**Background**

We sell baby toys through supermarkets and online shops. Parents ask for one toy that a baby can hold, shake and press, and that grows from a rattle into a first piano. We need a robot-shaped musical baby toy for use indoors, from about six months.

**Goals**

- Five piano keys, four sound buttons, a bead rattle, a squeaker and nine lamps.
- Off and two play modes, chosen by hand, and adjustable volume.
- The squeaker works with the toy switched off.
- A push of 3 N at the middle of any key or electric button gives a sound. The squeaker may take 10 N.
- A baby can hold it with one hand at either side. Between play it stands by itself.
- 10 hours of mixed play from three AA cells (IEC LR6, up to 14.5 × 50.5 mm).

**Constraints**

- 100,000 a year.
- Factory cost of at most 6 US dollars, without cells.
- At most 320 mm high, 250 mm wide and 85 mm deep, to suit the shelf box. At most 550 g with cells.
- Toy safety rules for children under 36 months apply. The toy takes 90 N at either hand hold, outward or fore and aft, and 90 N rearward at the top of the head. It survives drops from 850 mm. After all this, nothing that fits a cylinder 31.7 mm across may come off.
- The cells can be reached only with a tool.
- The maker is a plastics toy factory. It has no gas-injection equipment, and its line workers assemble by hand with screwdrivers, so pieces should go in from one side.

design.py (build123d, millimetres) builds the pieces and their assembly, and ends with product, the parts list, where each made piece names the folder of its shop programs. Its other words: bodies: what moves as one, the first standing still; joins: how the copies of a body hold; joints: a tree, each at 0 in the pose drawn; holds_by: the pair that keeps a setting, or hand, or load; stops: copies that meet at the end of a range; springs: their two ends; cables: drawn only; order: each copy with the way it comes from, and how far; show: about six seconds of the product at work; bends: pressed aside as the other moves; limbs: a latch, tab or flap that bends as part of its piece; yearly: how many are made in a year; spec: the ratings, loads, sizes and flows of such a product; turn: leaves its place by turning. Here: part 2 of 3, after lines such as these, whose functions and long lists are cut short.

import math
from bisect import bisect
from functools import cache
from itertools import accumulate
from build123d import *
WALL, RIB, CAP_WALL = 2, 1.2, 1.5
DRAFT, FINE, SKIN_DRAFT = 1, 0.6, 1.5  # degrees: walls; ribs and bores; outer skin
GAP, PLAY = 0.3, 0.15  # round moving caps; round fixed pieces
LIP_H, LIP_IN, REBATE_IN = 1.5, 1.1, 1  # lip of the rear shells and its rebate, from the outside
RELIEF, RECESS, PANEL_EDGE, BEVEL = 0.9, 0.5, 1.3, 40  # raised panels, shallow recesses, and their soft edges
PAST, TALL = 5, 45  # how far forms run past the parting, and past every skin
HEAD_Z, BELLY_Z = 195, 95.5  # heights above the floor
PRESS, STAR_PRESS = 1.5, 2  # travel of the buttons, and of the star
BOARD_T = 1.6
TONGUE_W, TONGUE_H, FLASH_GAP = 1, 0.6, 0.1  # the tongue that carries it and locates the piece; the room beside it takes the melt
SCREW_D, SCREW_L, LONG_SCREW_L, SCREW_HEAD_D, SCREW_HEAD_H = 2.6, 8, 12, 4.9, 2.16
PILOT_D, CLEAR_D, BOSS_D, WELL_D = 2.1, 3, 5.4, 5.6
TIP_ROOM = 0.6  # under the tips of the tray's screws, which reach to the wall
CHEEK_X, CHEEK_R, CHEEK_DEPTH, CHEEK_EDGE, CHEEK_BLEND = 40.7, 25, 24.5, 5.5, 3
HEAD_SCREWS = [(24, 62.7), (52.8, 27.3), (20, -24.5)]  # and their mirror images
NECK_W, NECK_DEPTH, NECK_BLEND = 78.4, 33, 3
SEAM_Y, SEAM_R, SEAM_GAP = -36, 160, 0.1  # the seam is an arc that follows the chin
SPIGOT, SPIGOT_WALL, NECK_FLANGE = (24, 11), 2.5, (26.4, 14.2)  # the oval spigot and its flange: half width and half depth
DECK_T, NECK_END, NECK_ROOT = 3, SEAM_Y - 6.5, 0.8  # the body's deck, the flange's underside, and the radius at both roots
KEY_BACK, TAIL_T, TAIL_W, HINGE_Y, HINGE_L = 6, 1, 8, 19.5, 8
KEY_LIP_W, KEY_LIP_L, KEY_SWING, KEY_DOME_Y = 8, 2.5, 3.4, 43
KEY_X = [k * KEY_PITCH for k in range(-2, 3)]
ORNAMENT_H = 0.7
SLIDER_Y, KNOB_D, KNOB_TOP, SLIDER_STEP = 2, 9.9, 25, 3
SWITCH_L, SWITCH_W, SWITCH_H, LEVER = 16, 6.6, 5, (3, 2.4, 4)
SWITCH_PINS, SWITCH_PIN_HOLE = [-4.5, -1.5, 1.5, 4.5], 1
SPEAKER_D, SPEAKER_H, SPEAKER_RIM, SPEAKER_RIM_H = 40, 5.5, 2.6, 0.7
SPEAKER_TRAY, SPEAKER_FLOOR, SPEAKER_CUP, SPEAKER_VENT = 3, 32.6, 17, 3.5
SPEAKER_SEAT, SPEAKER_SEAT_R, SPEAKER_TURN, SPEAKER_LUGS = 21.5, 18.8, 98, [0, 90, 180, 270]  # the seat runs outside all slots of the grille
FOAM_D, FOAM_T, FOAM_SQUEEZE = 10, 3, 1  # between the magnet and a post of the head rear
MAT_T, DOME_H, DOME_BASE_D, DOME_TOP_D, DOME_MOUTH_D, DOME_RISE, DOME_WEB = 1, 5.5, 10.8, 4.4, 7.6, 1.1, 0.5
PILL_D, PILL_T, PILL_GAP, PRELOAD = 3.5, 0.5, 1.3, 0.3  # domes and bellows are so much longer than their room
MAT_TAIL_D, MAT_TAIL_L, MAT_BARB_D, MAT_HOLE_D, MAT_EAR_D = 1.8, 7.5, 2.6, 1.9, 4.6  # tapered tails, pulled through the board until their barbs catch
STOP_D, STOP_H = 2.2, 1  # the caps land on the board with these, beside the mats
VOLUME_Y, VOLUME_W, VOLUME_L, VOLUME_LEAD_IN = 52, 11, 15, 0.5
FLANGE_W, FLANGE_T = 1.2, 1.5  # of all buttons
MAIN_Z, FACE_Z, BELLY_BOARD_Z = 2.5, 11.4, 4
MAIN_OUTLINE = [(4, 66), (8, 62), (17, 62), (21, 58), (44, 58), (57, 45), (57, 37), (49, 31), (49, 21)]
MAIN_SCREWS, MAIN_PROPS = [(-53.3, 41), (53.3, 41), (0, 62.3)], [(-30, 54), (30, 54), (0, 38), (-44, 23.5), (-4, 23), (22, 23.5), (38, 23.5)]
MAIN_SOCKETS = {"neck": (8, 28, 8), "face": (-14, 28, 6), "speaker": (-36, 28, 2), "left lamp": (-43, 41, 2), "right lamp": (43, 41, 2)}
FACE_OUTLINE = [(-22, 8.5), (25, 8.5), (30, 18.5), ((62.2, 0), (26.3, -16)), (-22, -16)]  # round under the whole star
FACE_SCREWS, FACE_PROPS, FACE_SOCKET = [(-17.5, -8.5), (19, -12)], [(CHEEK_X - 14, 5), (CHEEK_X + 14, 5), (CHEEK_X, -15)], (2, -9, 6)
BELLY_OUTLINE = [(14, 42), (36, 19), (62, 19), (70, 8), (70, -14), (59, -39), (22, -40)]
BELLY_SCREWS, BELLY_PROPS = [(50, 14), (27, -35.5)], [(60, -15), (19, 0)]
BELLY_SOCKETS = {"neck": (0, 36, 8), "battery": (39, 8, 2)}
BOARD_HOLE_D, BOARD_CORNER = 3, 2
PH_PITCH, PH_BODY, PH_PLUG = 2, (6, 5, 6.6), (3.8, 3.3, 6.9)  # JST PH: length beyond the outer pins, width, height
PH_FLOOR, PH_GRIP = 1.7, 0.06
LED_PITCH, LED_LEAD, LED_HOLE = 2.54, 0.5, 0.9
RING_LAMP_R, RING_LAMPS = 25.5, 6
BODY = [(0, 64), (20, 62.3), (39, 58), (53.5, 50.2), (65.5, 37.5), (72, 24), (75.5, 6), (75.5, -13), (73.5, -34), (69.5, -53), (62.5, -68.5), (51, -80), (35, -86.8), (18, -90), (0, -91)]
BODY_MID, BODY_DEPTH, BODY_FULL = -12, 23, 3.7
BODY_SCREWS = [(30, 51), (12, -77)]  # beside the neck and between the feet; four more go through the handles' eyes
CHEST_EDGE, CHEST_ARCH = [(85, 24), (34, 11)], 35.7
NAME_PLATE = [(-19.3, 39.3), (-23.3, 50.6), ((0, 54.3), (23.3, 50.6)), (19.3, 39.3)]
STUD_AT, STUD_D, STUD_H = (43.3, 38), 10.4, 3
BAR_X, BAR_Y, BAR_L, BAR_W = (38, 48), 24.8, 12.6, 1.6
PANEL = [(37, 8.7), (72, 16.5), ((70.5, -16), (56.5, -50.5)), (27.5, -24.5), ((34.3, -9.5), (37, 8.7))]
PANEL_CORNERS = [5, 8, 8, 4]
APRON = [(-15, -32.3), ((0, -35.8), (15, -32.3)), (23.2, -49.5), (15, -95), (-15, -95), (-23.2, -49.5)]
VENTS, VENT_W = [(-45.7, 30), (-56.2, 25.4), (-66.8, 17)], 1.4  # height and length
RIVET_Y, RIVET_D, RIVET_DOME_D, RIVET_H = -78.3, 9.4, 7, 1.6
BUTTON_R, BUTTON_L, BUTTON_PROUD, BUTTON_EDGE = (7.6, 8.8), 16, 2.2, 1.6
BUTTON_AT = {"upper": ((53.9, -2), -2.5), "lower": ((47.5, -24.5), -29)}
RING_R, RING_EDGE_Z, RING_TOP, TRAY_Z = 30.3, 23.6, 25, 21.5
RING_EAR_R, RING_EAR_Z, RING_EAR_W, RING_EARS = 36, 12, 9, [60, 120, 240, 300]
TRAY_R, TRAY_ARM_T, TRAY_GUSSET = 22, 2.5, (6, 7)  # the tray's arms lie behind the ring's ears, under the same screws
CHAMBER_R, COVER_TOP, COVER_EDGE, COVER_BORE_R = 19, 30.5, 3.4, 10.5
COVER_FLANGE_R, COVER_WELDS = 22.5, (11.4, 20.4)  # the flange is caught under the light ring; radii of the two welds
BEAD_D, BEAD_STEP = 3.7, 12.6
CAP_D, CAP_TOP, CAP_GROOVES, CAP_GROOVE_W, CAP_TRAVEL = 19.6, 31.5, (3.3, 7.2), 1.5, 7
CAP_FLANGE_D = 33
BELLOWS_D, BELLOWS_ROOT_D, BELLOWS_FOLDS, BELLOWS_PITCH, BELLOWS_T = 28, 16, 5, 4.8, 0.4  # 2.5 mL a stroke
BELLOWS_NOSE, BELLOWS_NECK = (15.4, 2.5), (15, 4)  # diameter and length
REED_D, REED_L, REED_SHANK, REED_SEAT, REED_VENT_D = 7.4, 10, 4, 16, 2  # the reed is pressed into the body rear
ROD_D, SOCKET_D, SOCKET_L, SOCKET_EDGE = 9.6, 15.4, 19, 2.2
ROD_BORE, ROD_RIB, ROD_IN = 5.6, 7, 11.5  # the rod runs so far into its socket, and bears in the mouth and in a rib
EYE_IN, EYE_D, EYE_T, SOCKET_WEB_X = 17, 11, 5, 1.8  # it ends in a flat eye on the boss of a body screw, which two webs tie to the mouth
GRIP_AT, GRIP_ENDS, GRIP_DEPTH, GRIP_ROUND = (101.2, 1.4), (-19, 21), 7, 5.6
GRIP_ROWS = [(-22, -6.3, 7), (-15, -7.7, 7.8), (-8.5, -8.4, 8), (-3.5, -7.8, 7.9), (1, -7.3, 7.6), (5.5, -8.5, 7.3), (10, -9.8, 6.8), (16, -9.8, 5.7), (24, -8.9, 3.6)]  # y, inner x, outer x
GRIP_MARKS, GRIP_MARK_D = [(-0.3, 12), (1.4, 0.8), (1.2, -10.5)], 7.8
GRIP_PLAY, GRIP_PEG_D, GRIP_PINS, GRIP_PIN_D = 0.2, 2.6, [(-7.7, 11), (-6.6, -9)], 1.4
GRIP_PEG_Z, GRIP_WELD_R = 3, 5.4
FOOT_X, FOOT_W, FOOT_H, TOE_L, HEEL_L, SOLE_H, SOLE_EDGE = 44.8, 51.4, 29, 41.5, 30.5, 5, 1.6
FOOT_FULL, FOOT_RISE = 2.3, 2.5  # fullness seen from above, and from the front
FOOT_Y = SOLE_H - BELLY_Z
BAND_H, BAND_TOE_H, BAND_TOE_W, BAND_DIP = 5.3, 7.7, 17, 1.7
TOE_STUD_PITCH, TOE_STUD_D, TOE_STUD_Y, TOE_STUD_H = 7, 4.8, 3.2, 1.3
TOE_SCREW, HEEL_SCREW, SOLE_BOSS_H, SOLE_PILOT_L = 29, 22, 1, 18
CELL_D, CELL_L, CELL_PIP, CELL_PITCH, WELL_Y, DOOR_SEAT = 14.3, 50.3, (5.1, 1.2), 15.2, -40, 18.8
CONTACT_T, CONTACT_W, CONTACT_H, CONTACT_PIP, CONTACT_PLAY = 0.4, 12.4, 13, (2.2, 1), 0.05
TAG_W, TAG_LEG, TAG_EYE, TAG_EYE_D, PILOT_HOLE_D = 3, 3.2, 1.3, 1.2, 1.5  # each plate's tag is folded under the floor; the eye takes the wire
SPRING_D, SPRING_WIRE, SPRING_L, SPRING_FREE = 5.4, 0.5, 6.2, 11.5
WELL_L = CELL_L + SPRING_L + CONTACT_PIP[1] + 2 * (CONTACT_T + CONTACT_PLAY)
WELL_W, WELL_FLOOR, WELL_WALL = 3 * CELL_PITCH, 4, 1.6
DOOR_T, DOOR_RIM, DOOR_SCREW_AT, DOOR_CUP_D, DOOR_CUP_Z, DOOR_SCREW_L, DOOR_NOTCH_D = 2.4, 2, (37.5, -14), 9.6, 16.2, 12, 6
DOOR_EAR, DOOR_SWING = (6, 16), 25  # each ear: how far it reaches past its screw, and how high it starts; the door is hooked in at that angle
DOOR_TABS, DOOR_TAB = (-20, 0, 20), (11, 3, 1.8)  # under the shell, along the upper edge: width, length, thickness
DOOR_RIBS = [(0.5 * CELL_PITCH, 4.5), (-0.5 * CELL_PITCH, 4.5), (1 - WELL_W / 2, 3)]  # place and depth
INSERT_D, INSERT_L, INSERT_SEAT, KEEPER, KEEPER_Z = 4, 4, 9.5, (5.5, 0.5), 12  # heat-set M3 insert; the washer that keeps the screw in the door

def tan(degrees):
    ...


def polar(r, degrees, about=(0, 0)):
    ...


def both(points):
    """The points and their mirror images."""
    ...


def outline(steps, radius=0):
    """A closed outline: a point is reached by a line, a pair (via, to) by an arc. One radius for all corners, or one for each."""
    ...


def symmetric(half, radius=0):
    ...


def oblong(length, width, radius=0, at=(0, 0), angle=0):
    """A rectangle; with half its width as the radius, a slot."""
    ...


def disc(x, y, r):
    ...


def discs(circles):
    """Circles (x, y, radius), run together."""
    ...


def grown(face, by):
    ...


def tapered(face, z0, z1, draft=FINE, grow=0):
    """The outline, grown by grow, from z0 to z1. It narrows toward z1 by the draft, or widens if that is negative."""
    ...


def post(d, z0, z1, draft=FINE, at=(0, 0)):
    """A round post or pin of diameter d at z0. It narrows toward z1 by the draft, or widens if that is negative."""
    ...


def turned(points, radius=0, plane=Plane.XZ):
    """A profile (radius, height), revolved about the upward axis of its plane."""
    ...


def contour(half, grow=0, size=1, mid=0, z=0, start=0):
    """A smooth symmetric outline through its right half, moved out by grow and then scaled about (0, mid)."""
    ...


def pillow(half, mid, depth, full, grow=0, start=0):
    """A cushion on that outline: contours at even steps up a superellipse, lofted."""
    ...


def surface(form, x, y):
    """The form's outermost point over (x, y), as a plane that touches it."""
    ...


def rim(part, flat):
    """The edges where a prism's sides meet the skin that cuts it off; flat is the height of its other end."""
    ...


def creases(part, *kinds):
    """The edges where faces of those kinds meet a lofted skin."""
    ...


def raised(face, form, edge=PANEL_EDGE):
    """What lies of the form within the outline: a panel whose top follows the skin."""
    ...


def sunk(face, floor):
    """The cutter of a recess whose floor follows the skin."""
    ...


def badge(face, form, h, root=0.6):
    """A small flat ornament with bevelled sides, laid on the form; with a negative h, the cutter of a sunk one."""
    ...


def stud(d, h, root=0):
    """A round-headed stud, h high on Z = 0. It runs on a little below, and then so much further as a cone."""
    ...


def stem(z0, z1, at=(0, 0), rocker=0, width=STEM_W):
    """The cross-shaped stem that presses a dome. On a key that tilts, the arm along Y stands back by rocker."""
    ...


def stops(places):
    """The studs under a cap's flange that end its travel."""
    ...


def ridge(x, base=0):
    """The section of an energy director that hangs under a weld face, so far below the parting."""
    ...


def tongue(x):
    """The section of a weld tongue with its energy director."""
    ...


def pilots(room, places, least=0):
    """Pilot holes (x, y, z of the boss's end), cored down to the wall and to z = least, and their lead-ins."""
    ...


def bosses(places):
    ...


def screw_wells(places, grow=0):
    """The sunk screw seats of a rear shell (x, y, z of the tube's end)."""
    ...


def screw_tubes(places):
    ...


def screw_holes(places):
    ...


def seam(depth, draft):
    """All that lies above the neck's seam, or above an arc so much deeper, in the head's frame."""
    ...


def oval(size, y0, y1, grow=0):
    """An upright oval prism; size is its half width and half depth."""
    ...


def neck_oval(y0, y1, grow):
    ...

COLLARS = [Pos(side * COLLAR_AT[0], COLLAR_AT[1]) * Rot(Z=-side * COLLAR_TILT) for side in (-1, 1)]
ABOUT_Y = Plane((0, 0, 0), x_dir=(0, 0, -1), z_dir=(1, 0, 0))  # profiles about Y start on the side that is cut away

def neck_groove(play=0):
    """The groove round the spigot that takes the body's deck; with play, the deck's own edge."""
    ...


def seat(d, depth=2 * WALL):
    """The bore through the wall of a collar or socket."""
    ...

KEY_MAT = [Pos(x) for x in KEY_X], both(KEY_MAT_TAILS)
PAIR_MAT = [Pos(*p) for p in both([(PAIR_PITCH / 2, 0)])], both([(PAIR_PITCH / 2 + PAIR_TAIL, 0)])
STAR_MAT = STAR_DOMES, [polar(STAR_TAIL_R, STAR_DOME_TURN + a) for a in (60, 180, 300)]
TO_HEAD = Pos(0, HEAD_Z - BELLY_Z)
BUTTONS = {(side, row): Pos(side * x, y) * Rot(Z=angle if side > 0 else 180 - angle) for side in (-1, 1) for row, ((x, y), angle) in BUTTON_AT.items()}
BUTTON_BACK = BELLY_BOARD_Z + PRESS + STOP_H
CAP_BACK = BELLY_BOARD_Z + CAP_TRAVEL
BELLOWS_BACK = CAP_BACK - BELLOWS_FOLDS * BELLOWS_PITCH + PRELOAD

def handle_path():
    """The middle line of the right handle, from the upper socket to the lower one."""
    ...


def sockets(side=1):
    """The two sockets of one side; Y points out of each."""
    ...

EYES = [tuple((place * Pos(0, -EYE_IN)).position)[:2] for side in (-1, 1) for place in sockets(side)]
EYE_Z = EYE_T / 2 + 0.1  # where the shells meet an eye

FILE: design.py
BODY_WELLS = [*((*p, 0) for p in both(BODY_SCREWS)), *((*p, EYE_Z) for p in EYES)]
BODY_BOSSES = [*((x, y, -z) for x, y, z in BODY_WELLS), *((*p, BELLY_BOARD_Z) for p in both(BELLY_SCREWS))]
TRAY_BOSSES = [(*polar(RING_EAR_R, a), RING_EAR_Z) for a in RING_EARS]


def socket(grow):
    r = SOCKET_D / 2 + grow
    return turned([(0, -SOCKET_L), (r + SOCKET_L * tan(SKIN_DRAFT), -SOCKET_L), (r, grow - r * tan(DRAFT)), (0, grow)], [0, 0, max(SOCKET_EDGE + grow, 0), 0], ABOUT_Y)


@cache
def trunk(grow=0):
    return pillow(BODY, BODY_MID, BODY_DEPTH, BODY_FULL, grow)


def foot_plan(length):
    return [(FOOT_W / 2 * math.sin(t) ** (2 / FOOT_FULL) if 0 < k < 8 else 0, length * math.copysign(abs(math.cos(t)) ** (2 / FOOT_FULL), 4 - k) if k != 4 else 0)
            for k, t in ((k, k * math.pi / 8) for k in range(9))]


@cache
def foot(length, grow=0):
    """A foot dome on its seam: Y up, the toe or heel toward Z."""
    return Rot(X=-90) * pillow(foot_plan(length), 0, FOOT_H, FOOT_RISE, grow)


FEET = [Pos(side * FOOT_X, FOOT_Y) for side in (-1, 1)]


def foot_dome(length, toe):
    rise = [(BAND_TOE_W / 2, BAND_TOE_H), (BAND_TOE_W / 2 + 3, BAND_H)] if toe else []
    corners = [2 * PANEL_EDGE] * len(rise) + [0, 0]
    with BuildPart() as band:
        extrude(Pos(Z=-WALL) * symmetric([*rise, (FOOT_W, BAND_H), (FOOT_W, -1)], corners + corners[::-1]), 2 * length, dir=(0, 0, 1))
        add(foot(length, -RECESS), mode=Mode.SUBTRACT)
        fillet([e for e in band.edges().filter_by(GeomType.BSPLINE) if min((e @ k).Y for k in (0, 1)) > BAND_H - 1], PANEL_EDGE)
    with BuildPart() as dome:
        add(foot(length))
        split(bisect_by=Plane.XZ, keep=Keep.BOTTOM)
        split(bisect_by=Plane.XY)
        add(band.part, mode=Mode.SUBTRACT)
        for k in (-1, 0, 1) if toe else ():
            add(surface(foot(length, -RECESS), k * TOE_STUD_PITCH, TOE_STUD_Y) * stud(TOE_STUD_D, TOE_STUD_H))
    return dome.part


def foot_room(length, screw, place, grow=0):
    """What the slide forms from below: the dome's inside with the boss for the sole's screw."""
    upright = place * Pos(Z=screw) * Rot(X=-90)
    with BuildPart() as room:
        add(place * foot(length, grow - WALL))
        add(trunk(-grow), mode=Mode.SUBTRACT)
        if not grow:
            add(upright * post(BOSS_D, SOLE_BOSS_H, TALL, -FINE), mode=Mode.SUBTRACT)
            add(upright * post(PILOT_D, 0, SOLE_PILOT_L, 0.5))
    return room.part


@cache
def body_form(grow=0):
    """Trunk, neck and handle sockets as one body; with a negative grow, the room inside."""
    with BuildPart() as form:
        add(trunk(grow))
        add(neck_oval(BODY[0][1] - 20, BODY[0][1] + 10, grow))
        add([place * socket(grow) for side in (-1, 1) for place in sockets(side)])
        add(TO_HEAD * seam(-grow * DECK_T / WALL, -FINE), mode=Mode.SUBTRACT)
        split(bisect_by=Plane.XY.offset(-2 * LIP_H if grow else 0))
    return form.part


def body_lip(inset, gap):
    with BuildSketch() as lip:
        add(contour(BODY, -inset))
        add(oblong(NECK_W + 2 * gap, 30, at=(0, BODY[0][1])), mode=Mode.SUBTRACT)
        add([place * oblong(SOCKET_D + 2 * gap - 2, 2 * SOCKET_L) for side in (-1, 1) for place in sockets(side)], mode=Mode.SUBTRACT)
    return lip.face()


def socket_ribs():
    """In each socket, a rib across it that bears the rod, and two webs along it from the mouth to the screw."""
    rib = tapered(oblong(SOCKET_D - 1.4, WALL, at=(0, -ROD_RIB - WALL / 2)), 0, TALL, -FINE, -0.05)
    webs = [tapered(oblong(RIB, EYE_IN + EYE_D / 2 - 1, at=p), EYE_Z, TALL, -FINE) for p in both([(SOCKET_WEB_X, -(EYE_IN + EYE_D / 2 + 1) / 2)])]
    return [place * form for side in (-1, 1) for place in sockets(side) for form in (rib, *webs)]


@cache
def deck_notch():
    """The opening for the head's spigot, with its edges broken."""
    with BuildPart() as notch:
        add(oval(SPIGOT, NECK_END + 1, SEAM_Y + 6, 2 * NECK_ROOT))
        split(bisect_by=Plane.XY.offset(-2 * LIP_H))
        add(neck_groove(PLAY), mode=Mode.SUBTRACT)
    return TO_HEAD * notch.part


def body_bores():
    """The opening for the head's spigot and the seats for the handles' ends."""
    return [deck_notch(), *(place * seat(ROD_D, ROD_IN + GAP) for side in (-1, 1) for place in sockets(side))]


def chest(arch):
    """The raised yoke over the shoulders; in front it arches over the belly ring."""
    (x0, y0), (x1, y1) = CHEST_EDGE
    corner = (math.sqrt(CHEST_ARCH ** 2 - y1 ** 2), y1)
    middle = [corner, ((0, CHEST_ARCH), (-corner[0], y1))] if arch else [(x1, y1), (-x1, y1)]
    with BuildPart() as yoke:
        add(raised(outline([(x0, 80), (x0, y0), *middle, (-x0, y0), (-x0, 80)], [0, 0, 5, 5, 0, 0]), trunk(RELIEF)))
        add(TO_HEAD * seam(WALL / 2, -FINE), mode=Mode.SUBTRACT)
    return yoke.part


def button_outline():
    (a, b), x = BUTTON_R, BUTTON_L / 2
    turn = 90 + math.degrees(math.asin((b - a) / BUTTON_L))
    return outline([polar(a, turn, (-x, 0)), ((-x - a, 0), polar(a, -turn, (-x, 0))), polar(b, -turn, (x, 0)), ((x + b, 0), polar(b, turn, (x, 0)))])


def button_prism(z0, grow, z1=TALL):
    """A drafted prism on a button's window, which has its size at the body's face."""
    return tapered(button_outline(), z0, z1, FINE, grow + (BODY_DEPTH - z0) * tan(FINE))


def stud_hollows(grow=0):
    """The shoulder studs are cored from inside."""
    return [surface(trunk(RELIEF), *p) * Pos(Z=grow - WALL - RELIEF - 0.3) * stud(STUD_D - 3, STUD_H - 0.8) for p in both([STUD_AT])]


def make_body_front():
    with BuildPart() as room:
        add(body_form(-WALL))
        add(stud_hollows())
        add([*bosses(BODY_BOSSES + TRAY_BOSSES), *socket_ribs()], mode=Mode.SUBTRACT)
        for place in BUTTONS.values():  # guide sleeves
            add(place * tapered(button_outline(), BUTTON_BACK + FLANGE_T, TALL, -FINE, RIB + 0.15), mode=Mode.SUBTRACT)
    with BuildPart() as body:
        add(body_form())
        add(chest(arch=True))
        fillet(creases(body.part, GeomType.EXTRUSION), NECK_BLEND)
        panel = raised(outline(PANEL, PANEL_CORNERS), trunk(RELIEF))
        add([panel, panel.mirror(Plane.YZ)])
        add(raised(outline(APRON, [1.6, 1.6, 4, 0, 0, 4]), trunk(RELIEF)))
        add([badge(oblong(BAR_L, BAR_W, BAR_W, p, 90), trunk(RELIEF), ORNAMENT_H, 1) for p in both([(x, BAR_Y) for x in BAR_X])])
        add([surface(trunk(RELIEF), *p) * stud(STUD_D, STUD_H) for p in both([STUD_AT])])
        rivet = surface(trunk(RELIEF), 0, RIVET_Y)
        add(rivet * post(RIVET_D + 0.8, -1.2, RECESS, 20))
        add(rivet * Pos(Z=RECESS) * stud(RIVET_DOME_D, RIVET_H - RECESS))
        add(sunk(outline(NAME_PLATE, 2.5), trunk(RELIEF - RECESS)), mode=Mode.SUBTRACT)
        add([badge(oblong(length, VENT_W, VENT_W, (0, y)), trunk(RELIEF), -RELIEF - 0.3) for y, length in VENTS], mode=Mode.SUBTRACT)
        add([place * foot_dome(TOE_L, toe=True) for place in FEET])
        add(room.part, mode=Mode.SUBTRACT)
        add([foot_room(TOE_L, TOE_SCREW, place) for place in FEET], mode=Mode.SUBTRACT)
        # windows
        add(post(2 * (RING_R + PLAY), BODY_DEPTH - 2 * WALL, TALL, 0), mode=Mode.SUBTRACT)
        add([place * button_prism(BUTTON_BACK + FLANGE_T / 2, 0) for place in BUTTONS.values()], mode=Mode.SUBTRACT)
        add(body_bores(), mode=Mode.SUBTRACT)
        with BuildPart(mode=Mode.PRIVATE) as rebate:
            extrude(Pos(Z=-1) * body_lip(REBATE_IN, 0.5), LIP_H + PLAY + 1, dir=(0, 0, 1))
            add([post(BOSS_D + 1, -2, TALL, 0, (x, y)) for x, y, z in BODY_WELLS], mode=Mode.SUBTRACT)
        add(rebate.part, mode=Mode.SUBTRACT)
        add([post(BOSS_D, -EYE_Z, 0, -FINE, p) for p in EYES])  # these bosses run on through the handles' eyes
        add(pilots(trunk(-WALL), BODY_BOSSES), mode=Mode.SUBTRACT)
        add(pilots(trunk(-WALL), TRAY_BOSSES, TRAY_BACK + LONG_SCREW_L + TIP_ROOM), mode=Mode.SUBTRACT)
    return body.part


# The cells lie in a zigzag. Each plate: its end of the well, and the rows that it serves.
BRIDGES, TERMINALS = [(1, 0.5), (-1, -0.5)], [(-1, 1), (1, -1)]
DOOR_CUPS = both([DOOR_SCREW_AT])
DOOR_SCREWS = [(x, WELL_Y + y) for x, y in DOOR_CUPS]
DOOR_EDGE = WELL_W / 2 + DOOR_RIM


def door_outline(grow=0):
    (x, y), (reach, start), side = DOOR_SCREW_AT, DOOR_EAR, WELL_L / 2 + DOOR_RIM
    corners = [2, 8, 5, 5, 4]
    return grown(symmetric([(side, DOOR_EDGE), (side, y + start + reach), (x + reach, y + reach), (x + reach, y - reach), (side, -DOOR_EDGE)], corners + corners[::-1]), grow)


def tab_slots(grow=0):
    """The windows under the shell that the door's tabs hook into; the core forms them from inside."""
    width, length, t = DOOR_TAB
    y, low, top = WELL_Y + DOOR_EDGE + GAP, DOOR_SEAT - WALL - 1, DOOR_SEAT + t + 0.1 + grow
    side = [(y - 0.5, low), (y + length, low), (y + length, top), (y - 0.1, top), (y - 0.45, DOOR_SEAT)]
    with BuildPart() as slot:
        extrude(Plane.YZ * outline(side), width / 2 + GAP + grow, both=True)
    return [Pos(x) * slot.part for x in DOOR_TABS]


def well_hollow(grow=0):
    """The door's recess, the cells' room and the pockets for the door's screws; with grow, the walls round them."""
    x, y = DOOR_SCREWS[0]
    with BuildPart() as hollow:
        add(tapered(Pos(0, WELL_Y) * door_outline(GAP + grow), DOOR_SEAT - grow, TALL, -DRAFT))
        add(post(DOOR_NOTCH_D + 2 * grow, DOOR_SEAT - grow, TALL, -DRAFT, (x - DOOR_EAR[0], y)))  # for a fingernail, beside a screw
        add(tapered(oblong(WELL_L, WELL_W, at=(0, WELL_Y)), WELL_FLOOR - grow, DOOR_SEAT + 1, -FINE, grow))
        add([post(DOOR_CUP_D + 2 * (GAP + grow), DOOR_CUP_Z - grow, DOOR_SEAT + 1, 0, p) for p in DOOR_SCREWS])
        add([post(KEEPER[0] + 0.6 + 2 * grow, KEEPER_Z - grow, DOOR_SEAT, 0, p) for p in DOOR_SCREWS])
    return hollow.part


def make_body_rear():
    with BuildPart() as room:
        add(body_form(-WALL))
        add(screw_tubes(BODY_WELLS), mode=Mode.SUBTRACT)
        add([well_hollow(WELL_WALL), *socket_ribs()], mode=Mode.SUBTRACT)
        add([post(2 * INSERT_D + 0.6, INSERT_SEAT - INSERT_L, DOOR_SEAT, -FINE, p) for p in DOOR_SCREWS], mode=Mode.SUBTRACT)
        neck, reed, rise = BELLOWS_NECK[0] / 2 + GAP, REED_D / 2 - 0.05, TALL * tan(FINE)
        add(turned([(neck + 0.5, -BELLOWS_BACK), (neck + CAP_WALL, -BELLOWS_BACK), (neck + CAP_WALL + rise, TALL), (neck - rise, TALL), (neck, 0.5 - BELLOWS_BACK)]), mode=Mode.SUBTRACT)  # the bellows seals on this tube
        add(turned([(reed + GAP, REED_SEAT), (reed + RIB, REED_SEAT), (reed + RIB + rise, TALL), (reed, TALL), (reed, REED_SEAT + GAP)]), mode=Mode.SUBTRACT)  # and the reed is pressed into this one
    with BuildPart() as well:
        add(well_hollow())
        for row in (-0.5, 0.5):  # cradles between the cells
            add(tapered(oblong(CELL_L - 16, 1, at=(0, WELL_Y + row * CELL_PITCH)), WELL_FLOOR + 4, 0, -DRAFT), mode=Mode.SUBTRACT)
        for end, row, width in [(*p, CONTACT_W + CELL_PITCH) for p in BRIDGES] + [(*p, CONTACT_W) for p in TERMINALS]:
            with BuildPart(mode=Mode.PRIVATE) as guides:  # a T-slot for each plate
                y, top = WELL_Y + row * CELL_PITCH, WELL_FLOOR + CONTACT_H
                add([tapered(oblong(2, 3, at=(end * (WELL_L / 2 - 0.65), y + side * (width / 2 + 0.5))), top, 0, -0.5) for side in (-1, 1)])
                add(tapered(oblong(2, width, at=(end * (WELL_L / 2 + 1 - CONTACT_T - 0.2), y)), WELL_FLOOR - 5, DOOR_SEAT, -0.5, -0.04), mode=Mode.SUBTRACT)
            add(guides.part, mode=Mode.SUBTRACT)
    with BuildPart() as body:
        add(body_form())
        add(chest(arch=False))
        fillet(creases(body.part, GeomType.EXTRUSION), NECK_BLEND)
        add([place * foot_dome(HEEL_L, toe=False) for place in FEET])
        extrude(body_lip(LIP_IN, 1), LIP_H, dir=(0, 0, -1))
        add(room.part, mode=Mode.SUBTRACT)
        add([stem(BOARD_T - BELLY_BOARD_Z + PLAY, surface(trunk(-WALL / 2), *p).origin.Z - 0.3, p) for p in both(BELLY_PROPS)])
        add([foot_room(HEEL_L, HEEL_SCREW, place) for place in FEET], mode=Mode.SUBTRACT)
        add([well.part, *body_bores(), *screw_wells(BODY_WELLS)], mode=Mode.SUBTRACT)
        add([*screw_holes(BODY_WELLS), *tab_slots()], mode=Mode.SUBTRACT)
        for end, row in BRIDGES + TERMINALS:  # ways for the tags
            add(tapered(oblong(1.2, TAG_W + 1, at=(end * (WELL_L / 2 - 0.63), WELL_Y + row * CELL_PITCH)), 0, WELL_FLOOR + 0.1, 0), mode=Mode.SUBTRACT)
        add([post(INSERT_D, INSERT_SEAT, 0, 0, p) for p in DOOR_SCREWS], mode=Mode.SUBTRACT)  # set from inside, so that the screw draws the insert onto a shoulder
        add([post(3.4, INSERT_SEAT - 1, DOOR_SEAT, 0, p) for p in DOOR_SCREWS], mode=Mode.SUBTRACT)
        add([post(REED_VENT_D, BODY_DEPTH - 2 * WALL, TALL, 0, polar(2.4, a)) for a in (90, 210, 330)], mode=Mode.SUBTRACT)
    return body.part


def door_cups(grow=0):
    return [post(WELL_D + 0.8 + 2 * grow, DOOR_CUP_Z - DOOR_SEAT + WALL - grow, 2 * WALL, 0, p) for p in DOOR_CUPS]


def make_battery_door():
    """Three tabs hold its upper edge under the shell, and two captive screws its lower corners."""
    width, length, t = DOOR_TAB
    with BuildPart() as door:
        extrude(door_outline(), DOOR_T)
        add([post(DOOR_CUP_D, 0, DOOR_CUP_Z - DOOR_SEAT, DRAFT, p) for p in DOOR_CUPS])
        chamfer(door.faces().sort_by(Axis.Z)[-1].edges(), 0.4)
        add([tapered(oblong(width, 2 * length, 1, (x, DOOR_EDGE)), 0, t, DRAFT) for x in DOOR_TABS])
        add(door_cups(), mode=Mode.SUBTRACT)
        add([post(3.4, -2 * WALL, DOOR_T, 0, p) for p in DOOR_CUPS], mode=Mode.SUBTRACT)
        add([tapered(oblong(CELL_L + 3, RIB, at=(0, y)), 0, -depth, DRAFT) for y, depth in DOOR_RIBS])  # they stiffen it and keep the cells in their rows
    return door.part


TAG_STRAIGHT = WELL_WALL - CONTACT_T + 0.02  # down to the bend, whose inner radius is one thickness
TAG_FLAT = TAG_STRAIGHT + math.pi / 2 * 1.5 * CONTACT_T + TAG_LEG


def contact_outline(rows, tag=TAG_FLAT):
    """Corners (x, y, radius) of a flat plate with its tag; the origin is the middle of the plate's lower edge."""
    edge = (CONTACT_W + (len(rows) - 1) * CELL_PITCH) / 2 - 0.2
    half = [(edge, CONTACT_H, 0.4), (edge, 0, 0.4), (TAG_W / 2, 0, 0.2), (TAG_W / 2, -tag, 0.5 if tag == TAG_FLAT else 0)]
    return half + [(-x, y, r) for x, y, r in half[::-1]]


def contact_holes(eye):
    """The die's pilot, and in a terminal the eye for the wire."""
    return [(0, CONTACT_H - 1.5, PILOT_HOLE_D / 2), (0, TAG_EYE - TAG_FLAT, TAG_EYE_D / 2)][:1 + eye]


def contact(rows, eye, folded=True):
    """A plate with an embossed pip for each cell."""
    (d, h), t, corners = CONTACT_PIP, CONTACT_T, contact_outline(rows, TAG_STRAIGHT if folded else TAG_FLAT)
    pips = [(row * CELL_PITCH, CELL_D / 2) for row in rows]
    with BuildPart() as plate:
        with BuildSketch():
            add(outline([c[:2] for c in corners], [c[2] for c in corners]))
            add([disc(*hole) for hole in contact_holes(eye)], mode=Mode.SUBTRACT)
        extrude(amount=t)
        if folded:
            revolve(plate.faces().sort_by(Axis.Y)[0], Axis((0, -TAG_STRAIGHT, 2 * t), (-1, 0, 0)), 90)
            extrude(plate.faces().sort_by(Axis.Z)[-1], TAG_LEG, dir=(0, 0, 1))
            fillet(plate.edges().filter_by(Axis.Y).group_by(Axis.Z)[-1], 0.5)
            if eye:
                add(Pos(Z=2 * t + TAG_LEG - TAG_EYE) * Rot(X=90) * post(TAG_EYE_D, 1, 2 * WELL_WALL, 0), mode=Mode.SUBTRACT)
        add([post(d + 2 * h, t, t + h, 45, p) for p in pips])
        add([post(d + 2 * h, 0, h, 45, p) for p in pips], mode=Mode.SUBTRACT)
    return plate.part


def make_bridge_contact():
    return contact((-0.5, 0.5), eye=False)


def make_terminal_contact():
    return contact((0,), eye=True)


def make_cell_spring():
    with BuildPart() as spring:
        with BuildSketch():
            Circle(SPRING_D / 2)
            Circle(SPRING_D / 2 - SPRING_WIRE, mode=Mode.SUBTRACT)
        extrude(amount=SPRING_L)
    return spring.part


def button_cap(side, row, inset):
    with BuildPart() as cap:
        add(Pos(Z=-BUTTON_BACK) * button_prism(BUTTON_BACK, -GAP - inset))
        add((BUTTONS[side, row] * Pos(Z=BUTTON_BACK)).inverse() * trunk(BUTTON_PROUD - inset), mode=Mode.INTERSECT)
        if inset < CAP_WALL:
            fillet(rim(cap.part, 0), BUTTON_EDGE - inset)
    return cap.part


def make_button(side, row):
    with BuildPart() as hollow:
        add(button_cap(side, row, CAP_WALL))
        add(stem(DOME_H - PRESS - STOP_H, TALL), mode=Mode.SUBTRACT)
    with BuildPart() as button:
        add(button_cap(side, row, 0))
        add(tapered(button_outline(), 0, FLANGE_T, 0, FLANGE_W))
        add(hollow.part, mode=Mode.SUBTRACT)
        add(stops([polar(r - 0.2, turn + a, (x, 0)) for r, x, turn in zip(BUTTON_R, (-BUTTON_L / 2, BUTTON_L / 2), (180, 0)) for a in (-50, 50)]))
    return button.part


GUIDE_R, GUIDE_END = CAP_D / 2 + GAP + 0.2, CAP_BACK + FLANGE_T  # the bore that the squeaker cap slides in


RING_BACK, RING_BORE_R = RING_EAR_Z - CAP_WALL, CHAMBER_R + CAP_WALL + GAP
TRAY_BACK = RING_BACK - TRAY_ARM_T


def ears(inner):
    """The four screw ears, from that radius outward."""
    with BuildSketch() as sketch:
        for a in RING_EARS:
            with Locations(polar(RING_EAR_R / 2, a)):
                SlotCenterToCenter(RING_EAR_R, RING_EAR_W, rotation=a)
        Circle(inner, mode=Mode.SUBTRACT)
        with Locations(*[polar(RING_EAR_R, a) for a in RING_EARS]):
            Circle(CLEAR_D / 2, mode=Mode.SUBTRACT)
    return sketch.faces()


def make_light_ring():
    """The lit ring. Its inner edge lies over the bead cover's flange."""
    t = CAP_WALL
    with BuildPart() as ring:
        add(turned([(RING_R + 0.05 - t, RING_BACK), (RING_R + 0.05, RING_BACK), (RING_R - 0.1, RING_EDGE_Z), (RING_BORE_R, RING_TOP), (RING_BORE_R, RING_TOP - t), (RING_R - 0.1 - t, RING_EDGE_Z - t + 0.2)],
                   [0, 0, 0.8, 0.4, 0, 0.5]))
        extrude([Pos(Z=RING_BACK) * ear for ear in ears(RING_R - t / 2)], t, dir=(0, 0, 1))
    return ring.part


def tray_hollow(grow=0):
    """The room behind the tray, between the cap's guide and the skirt."""
    guide, skirt, top = GUIDE_R + CAP_WALL - grow, TRAY_R - CAP_WALL + grow, TRAY_Z - WALL + grow
    return turned([(guide, TRAY_BACK), (skirt + 0.15, TRAY_BACK), (skirt, top), (guide + 0.15, top)], [0, 0, 0.5, 0.5])

def make_bead_tray():
    """The floor of the bead chamber and the guide of the squeaker cap in one."""
    (run, rise), groove = TRAY_GUSSET, TONGUE_W / 2 + FLASH_GAP
    with BuildPart() as gusset:
        add(tapered(oblong(2 * run, RIB, at=(TRAY_R + run - 1, 0)), RING_BACK, TRAY_Z, DRAFT, 0.1))
        extrude(Plane.XZ * outline([(TRAY_R - 1, RING_BACK), (TRAY_R + run, RING_BACK), (TRAY_R - 1, RING_BACK + rise + 1)]), RIB, both=True, mode=Mode.INTERSECT)
    with BuildPart() as tray:
        add(turned([(GUIDE_R, GUIDE_END), (GUIDE_R + WALL, GUIDE_END), (GUIDE_R + WALL, TRAY_BACK), (TRAY_R + 0.15, TRAY_BACK), (TRAY_R, TRAY_Z), (GUIDE_R - 0.1, TRAY_Z)]))
        extrude([Pos(Z=TRAY_BACK) * arm for arm in ears(TRAY_R - 1)], TRAY_ARM_T, dir=(0, 0, 1))
        add([Rot(Z=a) * gusset.part for a in RING_EARS])
        add(tray_hollow(), mode=Mode.SUBTRACT)
        for r in COVER_WELDS:
            add(turned([(r - groove, TRAY_Z), (r - groove, TRAY_Z - TONGUE_H), (r + groove, TRAY_Z - TONGUE_H), (r + groove, TRAY_Z)]), mode=Mode.SUBTRACT)
    return tray.part


def cover_form(inset):
    inner, outer, top = COVER_BORE_R + inset, CHAMBER_R + CAP_WALL - inset, COVER_TOP - TRAY_Z - inset
    return turned([(inner, 0), (outer, 0), (outer - top * tan(DRAFT), top), (inner + top * tan(DRAFT), top)], [0, 0, COVER_EDGE + 1 - inset, COVER_EDGE - inset])


def make_bead_cover():
    with BuildPart() as cover:
        add(cover_form(0))
        add(turned([(CHAMBER_R, 0), (COVER_FLANGE_R, 0), (COVER_FLANGE_R, FLANGE_T), (CHAMBER_R, FLANGE_T)]))
        add(cover_form(CAP_WALL), mode=Mode.SUBTRACT)
        add([turned(tongue(r)) for r in COVER_WELDS])
    return cover.part


def make_bead():
    with BuildPart() as bead:
        Sphere(BEAD_D / 2)
    return bead.part


def squeaker_form(inset):
    r, top = CAP_D / 2 - inset, CAP_TOP - CAP_BACK - inset
    return turned([(0, 0), (r + top * tan(FINE), 0), (r, top), (0, top)], [0, 0, max(1.2 - inset, 0), 0])


def make_squeaker_cap():
    top = CAP_TOP - CAP_BACK
    with BuildPart() as cap:
        add(squeaker_form(0))
        add(post(CAP_FLANGE_D, 0, FLANGE_T, 0))
        add(squeaker_form(WALL), mode=Mode.SUBTRACT)
        for r in CAP_GROOVES:
            add(turned([(r - CAP_GROOVE_W / 2, top), (r - 0.2, top - 0.7), (r + 0.2, top - 0.7), (r + CAP_GROOVE_W / 2, top)]), mode=Mode.SUBTRACT)
    return cap.part


def bellows_form(inset=0, beyond=0):
    """Along Z from the shoulder: the neck below, the folds, and a nose that sits in the cap."""
    top, (nose_d, nose_l), (neck_d, neck_l) = BELLOWS_FOLDS * BELLOWS_PITCH, BELLOWS_NOSE, BELLOWS_NECK
    crest, root = BELLOWS_D / 2 + 0.8, BELLOWS_ROOT_D / 2 - 0.4  # corners before they are rounded
    folds = [(root if k % 2 == 0 else crest, k * BELLOWS_PITCH / 2) for k in range(2, 2 * BELLOWS_FOLDS - 1)]
    side = [(neck_d / 2, -neck_l - beyond), (neck_d / 2, 0), (BELLOWS_D / 2 - 0.3, 0), (crest - 0.7, BELLOWS_PITCH / 2), *folds,
            (crest - 0.7, top - BELLOWS_PITCH / 2), (BELLOWS_D / 2 - 0.3, top), (nose_d / 2, top), (nose_d / 2 - 0.5, top + nose_l)]
    rounds = [0, GAP / 2, 1, 1, *((0.5, 0.8)[k % 2] for k in range(len(folds))), 1, 1, GAP / 2, 1]
    with BuildPart() as form:
        with BuildSketch(Plane.XZ):
            add(grown(symmetric(side, rounds + rounds[::-1]), -inset))
            split(bisect_by=Plane.YZ)
        revolve(axis=Axis.Z)
    return form.part


def make_bellows():
    """Only its outside, which the mould forms, fits anything. The neck is 0.4 thick like the folds, round a bore of 14.2 that clears the reed"""
    with BuildPart() as bellows:
        add(bellows_form())
        add(bellows_form(BELLOWS_T, 1), mode=Mode.SUBTRACT)
    return bellows.part


# ================================================================ Handles, grips and soles
GRIP_HOME = Pos(-GRIP_AT[0], -GRIP_AT[1])


def along_handle(section, into=0):
    """The section swept down the handle and so far into both sockets, about the grip's middle. Its X lies across the rod, its Y points to the front."""
    upper, lower = ((place.position, (place * Pos(0, -into)).position) for place in sockets())
    path = GRIP_HOME * (Wire([Edge.make_line(*upper[::-1]), *handle_path().edges(), Edge.make_line(*lower)]) if into else handle_path())
    with BuildPart() as rod:
        sweep(Plane(path @ 0, x_dir=Vector(0, 0, 1).cross(path % 0), z_dir=path % 0) * section, path)
    return rod.part


def rod(grow=0, into=0):
    return along_handle(Rot(Z=-90) * disc(0, 0, ROD_D / 2 + grow), into)


def rod_bore(grow=0):
    """The hollow of a handle half, whose ends are shut inside the sockets."""
    return rod((ROD_BORE - ROD_D) / 2 + grow, ROD_IN - WALL + grow)


def peg_hole(grow=0):
    return post(GRIP_PEG_D + PLAY + 2 * grow, GRIP_PEG_Z - GAP - grow, ROD_D, -FINE)


def make_handle_half(side=1):
    """The front half of the right handle, with the weld's tongues and ridges; its mirror image has the rebate. Turned over, each is the rear half of the other side."""
    bore, shut = ROD_BORE / 2, ROD_IN - WALL
    with BuildSketch() as eye:
        with Locations((0, -EYE_IN)):
            Circle(EYE_D / 2)
            Rectangle(ROD_D - 1.4, EYE_IN - ROD_IN + 0.5, align=(Align.CENTER, Align.MIN))
            Circle(BOSS_D / 2 + PLAY, mode=Mode.SUBTRACT)
    with BuildPart() as hollow:
        add(rod_bore())
        add(tapered(oblong(ROD_D, GRIP_PEG_D + 2 * RIB), GRIP_PEG_Z - GAP - RIB, ROD_D, -DRAFT), mode=Mode.SUBTRACT)  # the floor of the peg's hole
    with BuildPart() as handle:
        add(rod(0, ROD_IN))
        split(bisect_by=Plane.XY)
        extrude([GRIP_HOME * place * eye.face() for place in sockets()], EYE_T / 2, dir=(0, 0, 1))
        add([hollow.part, peg_hole()], mode=Mode.SUBTRACT)
        if side > 0:
            add([along_handle(outline(tongue(x)), shut - FLASH_GAP) for x in (-bore - TONGUE_W / 2 - 0.02, bore + TONGUE_W / 2 + 0.02)])
            add([GRIP_HOME * place * Pos(0, -EYE_IN) * turned(ridge((EYE_D + BOSS_D) / 4)) for place in sockets()])
        else:
            add(along_handle(oblong(ROD_BORE + 2 * (TONGUE_W + FLASH_GAP), 2 * TONGUE_H), shut + FLASH_GAP), mode=Mode.SUBTRACT)
            mirror(about=Plane.YZ, mode=Mode.REPLACE)
    return handle.part


def grip_form(grow=0):
    with BuildPart() as form:
        for y, inner, outer in GRIP_ROWS:
            with BuildSketch(Plane.XZ.offset(-y)):
                with Locations(((inner + outer) / 2, 0)):
                    RectangleRounded(outer - inner + 2 * grow, 2 * (GRIP_DEPTH + grow), GRIP_ROUND + grow)
        loft()
    return form.part


def make_grip_half(side=1):
    """The front half of the right grip, with pins and the weld's ridges; its mirror image has the holes. Turned over, each is the rear half of the other side."""
    with BuildPart() as grip:
        add(grip_form())
        add(tapered(oblong(40, GRIP_ENDS[1] - GRIP_ENDS[0], at=(0, sum(GRIP_ENDS) / 2)), -10, 10, 0), mode=Mode.INTERSECT)
        fillet([e for f in grip.faces().sort_by(Axis.Y)[::len(grip.faces()) - 1] for e in f.edges()], 1)
        split(bisect_by=Plane.XY)
        with BuildPart(mode=Mode.PRIVATE) as marks:
            add([post(GRIP_MARK_D - 2.4, GRIP_DEPTH - 2.5, GRIP_DEPTH + 1, -30, p) for p in GRIP_MARKS])
            add(grip_form(-RECESS), mode=Mode.SUBTRACT)
        add(marks.part, mode=Mode.SUBTRACT)
        add(rod(GRIP_PLAY), mode=Mode.SUBTRACT)
        add(post(GRIP_PEG_D, GRIP_PEG_Z, ROD_D / 2 + 0.6, 0))  # keeps it from sliding
        if side > 0:
            with BuildPart(mode=Mode.PRIVATE) as ridges:
                add([along_handle(outline(ridge(x))) for x in (-GRIP_WELD_R, GRIP_WELD_R)])
                add(tapered(oblong(40, GRIP_ENDS[1] - GRIP_ENDS[0] - 3, at=(0, sum(GRIP_ENDS) / 2)), -1, 1, 0), mode=Mode.INTERSECT)
            add(ridges.part)
        for p in GRIP_PINS:
            add(post(GRIP_PIN_D, 0, -2, 0, p)) if side > 0 else add(post(GRIP_PIN_D + 0.1, 0, 2.4, 0, p), mode=Mode.SUBTRACT)
        if side < 0:
            mirror(about=Plane.YZ, mode=Mode.REPLACE)
    return grip.part


def sole_outline(grow=0):
    """Seen from above, with the toe toward -Y."""
    return contour(foot_plan(HEEL_L)[:4] + foot_plan(TOE_L)[4:], grow)


def sole_form():
    """From the seam down to the tread, whose edge is rounded."""
    with BuildPart() as form:
        loft([sole_outline(), *(Pos(Z=SOLE_EDGE * (1 - math.sin(t)) - SOLE_H) * sole_outline(-0.1 - SOLE_EDGE * (1 - math.cos(t))) for t in (k * math.pi / 6 for k in range(4)))], ruled=True)
    return form.part


SOLE_SCREWS = [(0, -TOE_SCREW), (0, HEEL_SCREW)]


def sole_wells(grow=0):
    return [post(WELL_D + 2 * grow, SOLE_BOSS_H - WALL + grow, -SOLE_H - 1, -FINE, p) for p in SOLE_SCREWS]


def sole_room(inset, z0, z1):
    """A hollow in the sole, which widens upward."""
    with BuildPart() as room:
        loft([Pos(Z=z) * sole_outline((z - z0) * tan(DRAFT) - inset) for z in (z0, z1)], ruled=True)
    return room.part


def toe_dip():
    """Where the band round the foot dips into the sole."""
    with BuildPart() as dip:
        extrude(Plane.XZ.offset(TOE_SCREW) * symmetric([(BAND_TOE_W / 2 + 3 + 1.8, 1), (BAND_TOE_W / 2, -BAND_DIP)]), TOE_L, dir=(0, -1, 0))
    return dip.part


def make_sole():
    floor = WALL - SOLE_H
    with BuildPart() as lips:  # enter the toe and the heel
        extrude(sole_outline(-WALL - PLAY), LIP_H, dir=(0, 0, 1))
        add(sole_room(WALL + PLAY + 0.05, floor - 0.5, 0.1))
        add(sole_room(WALL + PLAY + RIB + 0.1, -SOLE_H, SOLE_H), mode=Mode.SUBTRACT)
        Box(2 * FOOT_W, 2 * (HEEL_SCREW - 6), 4 * SOLE_H, mode=Mode.SUBTRACT)
    with BuildPart() as dip:
        add(toe_dip())
        extrude(Pos(Z=-SOLE_H) * sole_outline(-RECESS), 2 * SOLE_H, dir=(0, 0, 1), mode=Mode.SUBTRACT)
    with BuildPart() as sole:
        add(sole_form())
        add(sole_room(WALL + 0.5, floor, SOLE_H), mode=Mode.SUBTRACT)
        add(lips.part)
        add([post(WELL_D + 2 * RIB, SOLE_BOSS_H, floor - 0.5, -FINE, p) for p in SOLE_SCREWS])
        add([*sole_wells(), *(post(CLEAR_D, -SOLE_H, SOLE_H, 0, p) for p in SOLE_SCREWS)], mode=Mode.SUBTRACT)
        add(dip.part, mode=Mode.SUBTRACT)
    return sole.part


# ================================================================ Boards
def holes_round(places, offsets, d):
    return [(*(place * Pos(*p)).position, d) for place in places for p in offsets]


LED_LEADS = both([(LED_PITCH / 2, 0)])
RING_LAMP_AT = [Pos(*polar(RING_LAMP_R, 90 + k * 360 / RING_LAMPS)) for k in range(RING_LAMPS)]


def pair_place(side):
    """The mat under the two belly buttons of one side; its first dome is the upper one."""
    upper, lower = (BUTTONS[side, row].position for row in BUTTON_AT)
    return Pos((upper + lower) / 2) * Rot(Z=math.degrees(math.atan2(lower.Y - upper.Y, lower.X - upper.X)))


KEY_MAT_AT, VOLUME_MAT_AT, STAR_MAT_AT, BELLY_MATS_AT = Pos(0, KEY_DOME_Y), Pos(0, VOLUME_Y), Pos(CHEEK_X), [pair_place(side) for side in (-1, 1)]
MAIN_MAT_HOLES = holes_round([KEY_MAT_AT], KEY_MAT[1], MAT_HOLE_D) + holes_round([VOLUME_MAT_AT], PAIR_MAT[1], MAT_HOLE_D)
FACE_MAT_HOLES = holes_round([STAR_MAT_AT], STAR_MAT[1], MAT_HOLE_D)
BELLY_MAT_HOLES = holes_round(BELLY_MATS_AT, PAIR_MAT[1], MAT_HOLE_D)
BELLY_HOLE_D = BELLOWS_D + 2


def main_outline():
    return symmetric(MAIN_OUTLINE, BOARD_CORNER)


def face_outline():
    return outline(FACE_OUTLINE, BOARD_CORNER)


def belly_outline():
    return symmetric(BELLY_OUTLINE, BOARD_CORNER)


def board(shape, screws, holes):
    with BuildPart() as pcb:
        with BuildSketch():
            add(shape)
            add(discs([(*p, BOARD_HOLE_D / 2) for p in screws] + [(x, y, d / 2) for x, y, _, d in holes]), mode=Mode.SUBTRACT)
        extrude(amount=BOARD_T)
    return pcb.part


def make_main_board():
    return board(main_outline(), MAIN_SCREWS, MAIN_MAT_HOLES)


def make_face_board():
    pins = [(x, SLIDER_Y, 0, SWITCH_PIN_HOLE) for x in SWITCH_PINS]
    return board(face_outline(), FACE_SCREWS, FACE_MAT_HOLES + pins + holes_round([Pos(CHEEK_X)], LED_LEADS, LED_HOLE))


def make_belly_board():
    return board(belly_outline(), both(BELLY_SCREWS), BELLY_MAT_HOLES + [(0, 0, 0, BELLY_HOLE_D)] + holes_round(RING_LAMP_AT, LED_LEADS, LED_HOLE))


# ================================================================ Bought parts
def pan_head(d, head_d, head_h, length, tip):
    """A pan-head screw with a cross recess; tip is the diameter and length of its point."""
    with BuildPart() as screw:
        add(turned([(0, -length), (tip[0] / 2, -length), (d / 2, tip[1] - length), (d / 2, 0), (head_d / 2, 0), (head_d / 2, head_h), (0, head_h)], [0, 0, 0, 0, 0, head_h / 2, 0]))
        with BuildSketch(Plane.XY.offset(head_h)):
            for angle in (0, 90):
                Rectangle(head_d * 0.55, 0.6, rotation=angle)
        extrude(amount=-head_h * 0.6, mode=Mode.SUBTRACT)
    return screw.part


def make_screw(length=SCREW_L):
    return pan_head(SCREW_D, SCREW_HEAD_D, SCREW_HEAD_H, length, (0.5, 2.1))


def make_door_screw():  # ISO 7045 M3
    return pan_head(3, 5.6, 2.4, DOOR_SCREW_L, (2.3, 0.35))


def make_insert():
    with BuildPart() as insert:
        with BuildSketch():
            Circle(INSERT_D / 2)
            Circle(1.5, mode=Mode.SUBTRACT)
        extrude(amount=-INSERT_L)
    return insert.part


def make_keeper():
    with BuildPart() as washer:
        with BuildSketch():
            Circle(KEEPER[0] / 2)
            Circle(1.49, mode=Mode.SUBTRACT)
        extrude(amount=KEEPER[1])
    return washer.part


def make_cell():  # IEC LR6
    can = CELL_L - CELL_PIP[1]
    return turned([(0, 0), (CELL_D / 2, 0), (CELL_D / 2, can), (CELL_PIP[0] / 2, can), (CELL_PIP[0] / 2, CELL_L), (0, CELL_L)], [0, 0.5, 0.5, 0, 0, 0])


def make_led(d, height):
    r = d / 2
    with BuildPart() as led:
        add(turned([(0, 0), (r + 0.4, 0), (r + 0.4, 1), (r, 1), (r, height - r), (polar(r, 45, (0, height - r)), (0, height))]))
        with BuildSketch():
            with Locations(*LED_LEADS):
                Rectangle(LED_LEAD, LED_LEAD)
        extrude(amount=-4)
    return led.part


def make_pill():
    with BuildPart() as pill:
        with BuildSketch():
            Circle(PILL_D / 2)
        extrude(amount=PILL_T)
    return pill.part


def make_foam_pad():
    with BuildPart() as pad:
        with BuildSketch():
            Circle(FOAM_D / 2)
        extrude(amount=FOAM_T)
    return pad.part


def make_reed():
    """A toy squeaker's tube with its tongue, from the face of its collar."""
    r, free = REED_D / 2, REED_L - REED_SHANK
    with BuildPart() as reed:
        add(turned([(r - 1.2, -REED_SHANK), (r - 0.3, -REED_SHANK), (r, 0.3 - REED_SHANK), (r, 0), (r + 0.6, 0), (r + 0.6, 1), (r, 1), (r - 0.4, free), (r - 1.2, free)]))
        with Locations((r - 1.9, 0, free / 2)):
            Box(1.8, 2, 0.3)
    return reed.part


def plug_body(ways):
    with BuildSketch() as section:
        Rectangle((ways - 1) * PH_PITCH + PH_PLUG[0], PH_PLUG[1])
        Rectangle((ways - 1) * PH_PITCH, PH_BODY[1] / 2, align=(Align.CENTER, Align.MIN))  # the key that lets it in one way only
    return section.face()


def make_socket(ways):
    with BuildPart() as housing:
        Box((ways - 1) * PH_PITCH + PH_BODY[0], *PH_BODY[1:], align=(Align.CENTER, Align.CENTER, Align.MIN))
        extrude(Pos(Z=PH_FLOOR) * plug_body(ways), PH_BODY[2], mode=Mode.SUBTRACT)
        with Locations((0, -PH_BODY[1] / 2)):
            with GridLocations(PH_PITCH, 0, ways, 1):
                Box(0.5, 3, 0.3, align=(Align.CENTER, Align.CENTER, Align.MIN))  # solder tails
    return housing.part


def make_plug(ways):
    with BuildPart() as plug:
        extrude(grown(plug_body(ways), PH_GRIP / 2), PH_PLUG[2])
        with Locations((0, 0, PH_PLUG[2])):
            Box((ways - 1) * PH_PITCH + PH_BODY[0], PH_PLUG[1] + 0.6, 1.2, align=(Align.CENTER, Align.CENTER, Align.MAX))
    return plug.part


def make_switch_body():
    with BuildPart() as body:
        Box(SWITCH_L, SWITCH_W, SWITCH_H, align=(Align.CENTER, Align.CENTER, Align.MIN))
        with Locations((0, 0, SWITCH_H)):
            Box(LEVER[0] + 2 * SLIDER_STEP + 0.1, LEVER[1] + 0.2, 2, mode=Mode.SUBTRACT)
        with Locations((0, 0, SWITCH_H - 1.5)):
            Box(SWITCH_L - 1.5, SWITCH_W - 1.5, 2.1, mode=Mode.SUBTRACT)
        with Locations(*[(x, 0, 0) for x in SWITCH_PINS]):
            Box(0.7, 0.4, 3.2, align=(Align.CENTER, Align.CENTER, Align.MAX))
    return body.part


def make_switch_lever():
    with BuildPart() as lever:
        with Locations((0, 0, -1.5)):
            Box(LEVER[0], LEVER[1], LEVER[2] + 1.5, align=(Align.CENTER, Align.CENTER, Align.MIN))
            Box(SWITCH_L - 2 * SLIDER_STEP - 2, SWITCH_W - 1.7, 2)  # the contact carrier inside the frame
    return lever.part


def make_speaker_basket():
    a, b, g = SPEAKER_D / 2 - SPEAKER_RIM - 0.8, SPEAKER_FLOOR / 2, -SPEAKER_RIM_H
    with BuildPart() as basket:
        with BuildSketch(Plane.XZ):  # 0.5 mm sheet, pressed to a tray with a flat rim
            with BuildLine():
                Polyline((0, -SPEAKER_TRAY), (b, -SPEAKER_TRAY), (a, g), (SPEAKER_D / 2, g), (SPEAKER_D / 2, g - 0.5), (a + 0.5, g - 0.5), (b + 0.4, -SPEAKER_TRAY - 0.5), (0, -SPEAKER_TRAY - 0.5), close=True)
            make_face()
        revolve(axis=Axis.Z)
        with PolarLocations((SPEAKER_CUP + SPEAKER_FLOOR) / 4, 6):
            Cylinder(SPEAKER_VENT / 2, 100, mode=Mode.SUBTRACT)
        with Locations((0, 0, -SPEAKER_H)):
            Cylinder(SPEAKER_CUP / 2, SPEAKER_H - SPEAKER_TRAY, align=(Align.CENTER, Align.CENTER, Align.MIN))  # the magnet in its cup
        fillet(basket.edges().group_by(Axis.Z)[0], 0.5)
    return basket.part


def make_speaker_cone():
    a, g, c = SPEAKER_D / 2 - SPEAKER_RIM, -SPEAKER_RIM_H, SPEAKER_CUP * 0.36
    roll, low = 0.07 * SPEAKER_D, -SPEAKER_TRAY + 0.6
    with BuildPart() as cone:
        with BuildSketch(Plane.XZ):  # rim, roll, cone and dome: one curve drawn twice, 0.25 mm apart
            with BuildLine():
                for up in (0, 0.25):
                    Line((a - 0.02, g + up), (a - 0.8, g + up))
                    ThreePointArc((a - 0.8, g + up), (a - 0.8 - roll / 2, g + up + 0.1 * roll), (a - 0.8 - roll, g + up))
                    Line((a - 0.8 - roll, g + up), (c, low + up))
                    ThreePointArc((c, low + up), (c / 2, low + up + 0.19 * c), (0, low + up + 0.25 * c))
                Line((a - 0.02, g), (a - 0.02, g + 0.25))
                Line((0, low + 0.25 * c), (0, low + 0.25 * c + 0.25))
            make_face()
        revolve(axis=Axis.Z)
    return cone.part


def make_speaker_gasket():
    with BuildPart() as gasket:
        Cylinder(SPEAKER_D / 2, SPEAKER_RIM_H, align=(Align.CENTER, Align.CENTER, Align.MAX))
        Cylinder(SPEAKER_D / 2 - SPEAKER_RIM, SPEAKER_RIM_H, align=(Align.CENTER, Align.CENTER, Align.MAX), mode=Mode.SUBTRACT)
    return gasket.part


def make_speaker_terminals():
    wide = (SPEAKER_FLOOR - SPEAKER_CUP) / 2 - 0.6
    with BuildPart() as terminals:
        with Locations((0, -(SPEAKER_FLOOR + SPEAKER_CUP) / 4, -SPEAKER_TRAY - 0.5)):
            Box(SPEAKER_CUP * 0.38, wide, 0.6, align=(Align.CENTER, Align.CENTER, Align.MAX))
        with Locations((-SPEAKER_CUP * 0.1, -(SPEAKER_FLOOR + SPEAKER_CUP) / 4, -SPEAKER_TRAY - 1.1), (SPEAKER_CUP * 0.1, -(SPEAKER_FLOOR + SPEAKER_CUP) / 4, -SPEAKER_TRAY - 1.1)):
            Cylinder(min(wide, SPEAKER_CUP * 0.2) * 0.4, 0.2, align=(Align.CENTER, Align.CENTER, Align.MAX))  # solder
    return terminals.part


# ================================================================ Where everything sits
OVER = Rot(Y=180)
HEAD, BELLY = (Pos(Z=z) * Location(Plane.XZ) for z in (HEAD_Z, BELLY_Z))
MAIN_BOARD, FACE_BOARD, BELLY_BOARD = HEAD * Pos(Z=MAIN_Z - BOARD_T), HEAD * Pos(Z=FACE_Z - BOARD_T), BELLY * Pos(Z=BELLY_BOARD_Z - BOARD_T)
SPEAKER = HEAD * Pos(-CHEEK_X, 0, SPEAKER_SEAT) * Rot(Z=SPEAKER_TURN)
ANTENNAE = [HEAD * place for place in COLLARS]
KEYS = [HEAD * Pos(x, HINGE_Y, KEY_BACK) for x in KEY_X]
GRIPS = [BELLY * Pos(side * GRIP_AT[0], GRIP_AT[1]) for side in (-1, 1)]
SOLES = [Pos(side * FOOT_X, 0, SOLE_H) for side in (-1, 1)]
ON_TOP = Pos(Z=BOARD_T)
MATS = {"Button mat-1": (MAIN_BOARD * VOLUME_MAT_AT * Rot(X=180), PAIR_MAT, "Main board-1"), "Star mat-1": (FACE_BOARD * STAR_MAT_AT * ON_TOP, STAR_MAT, "Face board-1"),
        **{f"Button mat-{k}": (BELLY_BOARD * place * ON_TOP, PAIR_MAT, "Belly board-1") for k, place in enumerate(BELLY_MATS_AT, 2)},
        "Key mat-1": (MAIN_BOARD * KEY_MAT_AT * ON_TOP, KEY_MAT, "Main board-1")}
DOMES = [(name, place * dome) for name, (place, (domes, tails), pcb) in MATS.items() for dome in domes]
SOCKETS = {**{name: (MAIN_BOARD * Pos(x, y) * OVER, ways) for name, (x, y, ways) in MAIN_SOCKETS.items()},
           "face board": (FACE_BOARD * Pos(*FACE_SOCKET[:2]) * OVER, FACE_SOCKET[2]),
           **{"belly " + name: (BELLY_BOARD * Pos(x, y) * OVER, ways) for name, (x, y, ways) in BELLY_SOCKETS.items()}}
BEADS = [BELLY * Pos(*polar(CHAMBER_R - BEAD_D / 2 - 0.05, 270 + k * BEAD_STEP), TRAY_Z + BEAD_D / 2) for k in range(-4, 5)]
BELLOWS = BELLY * Pos(Z=BELLOWS_BACK)
DOOR_AXES = [BELLY * OVER * Pos(*p) for p in DOOR_SCREWS]


def in_well(end, row, z=WELL_FLOOR, inset=0):
    """At one end of a row of the battery well, with Z toward the other end."""
    return BELLY * OVER * Location(Plane((end * (WELL_L / 2 - CONTACT_PLAY - inset), WELL_Y + row * CELL_PITCH, z), x_dir=(0, -end, 0), z_dir=(-end, 0, 0)))


MINUS_ENDS = [(1, 1), (-1, 0), (1, -1)]
SCREWS = {  # in the order of their copies
    "face board": [FACE_BOARD * Pos(*p) * OVER for p in FACE_SCREWS],
    "main board": [MAIN_BOARD * Pos(*p) * OVER for p in MAIN_SCREWS],
    "head": [HEAD * OVER * Pos(*p, WALL) for p in both(HEAD_SCREWS)],
    "belly board": [BELLY_BOARD * Pos(*p) * OVER for p in both(BELLY_SCREWS)],
    "soles": [place * Pos(*p, SOLE_BOSS_H - WALL) * OVER for place in SOLES for p in SOLE_SCREWS]}
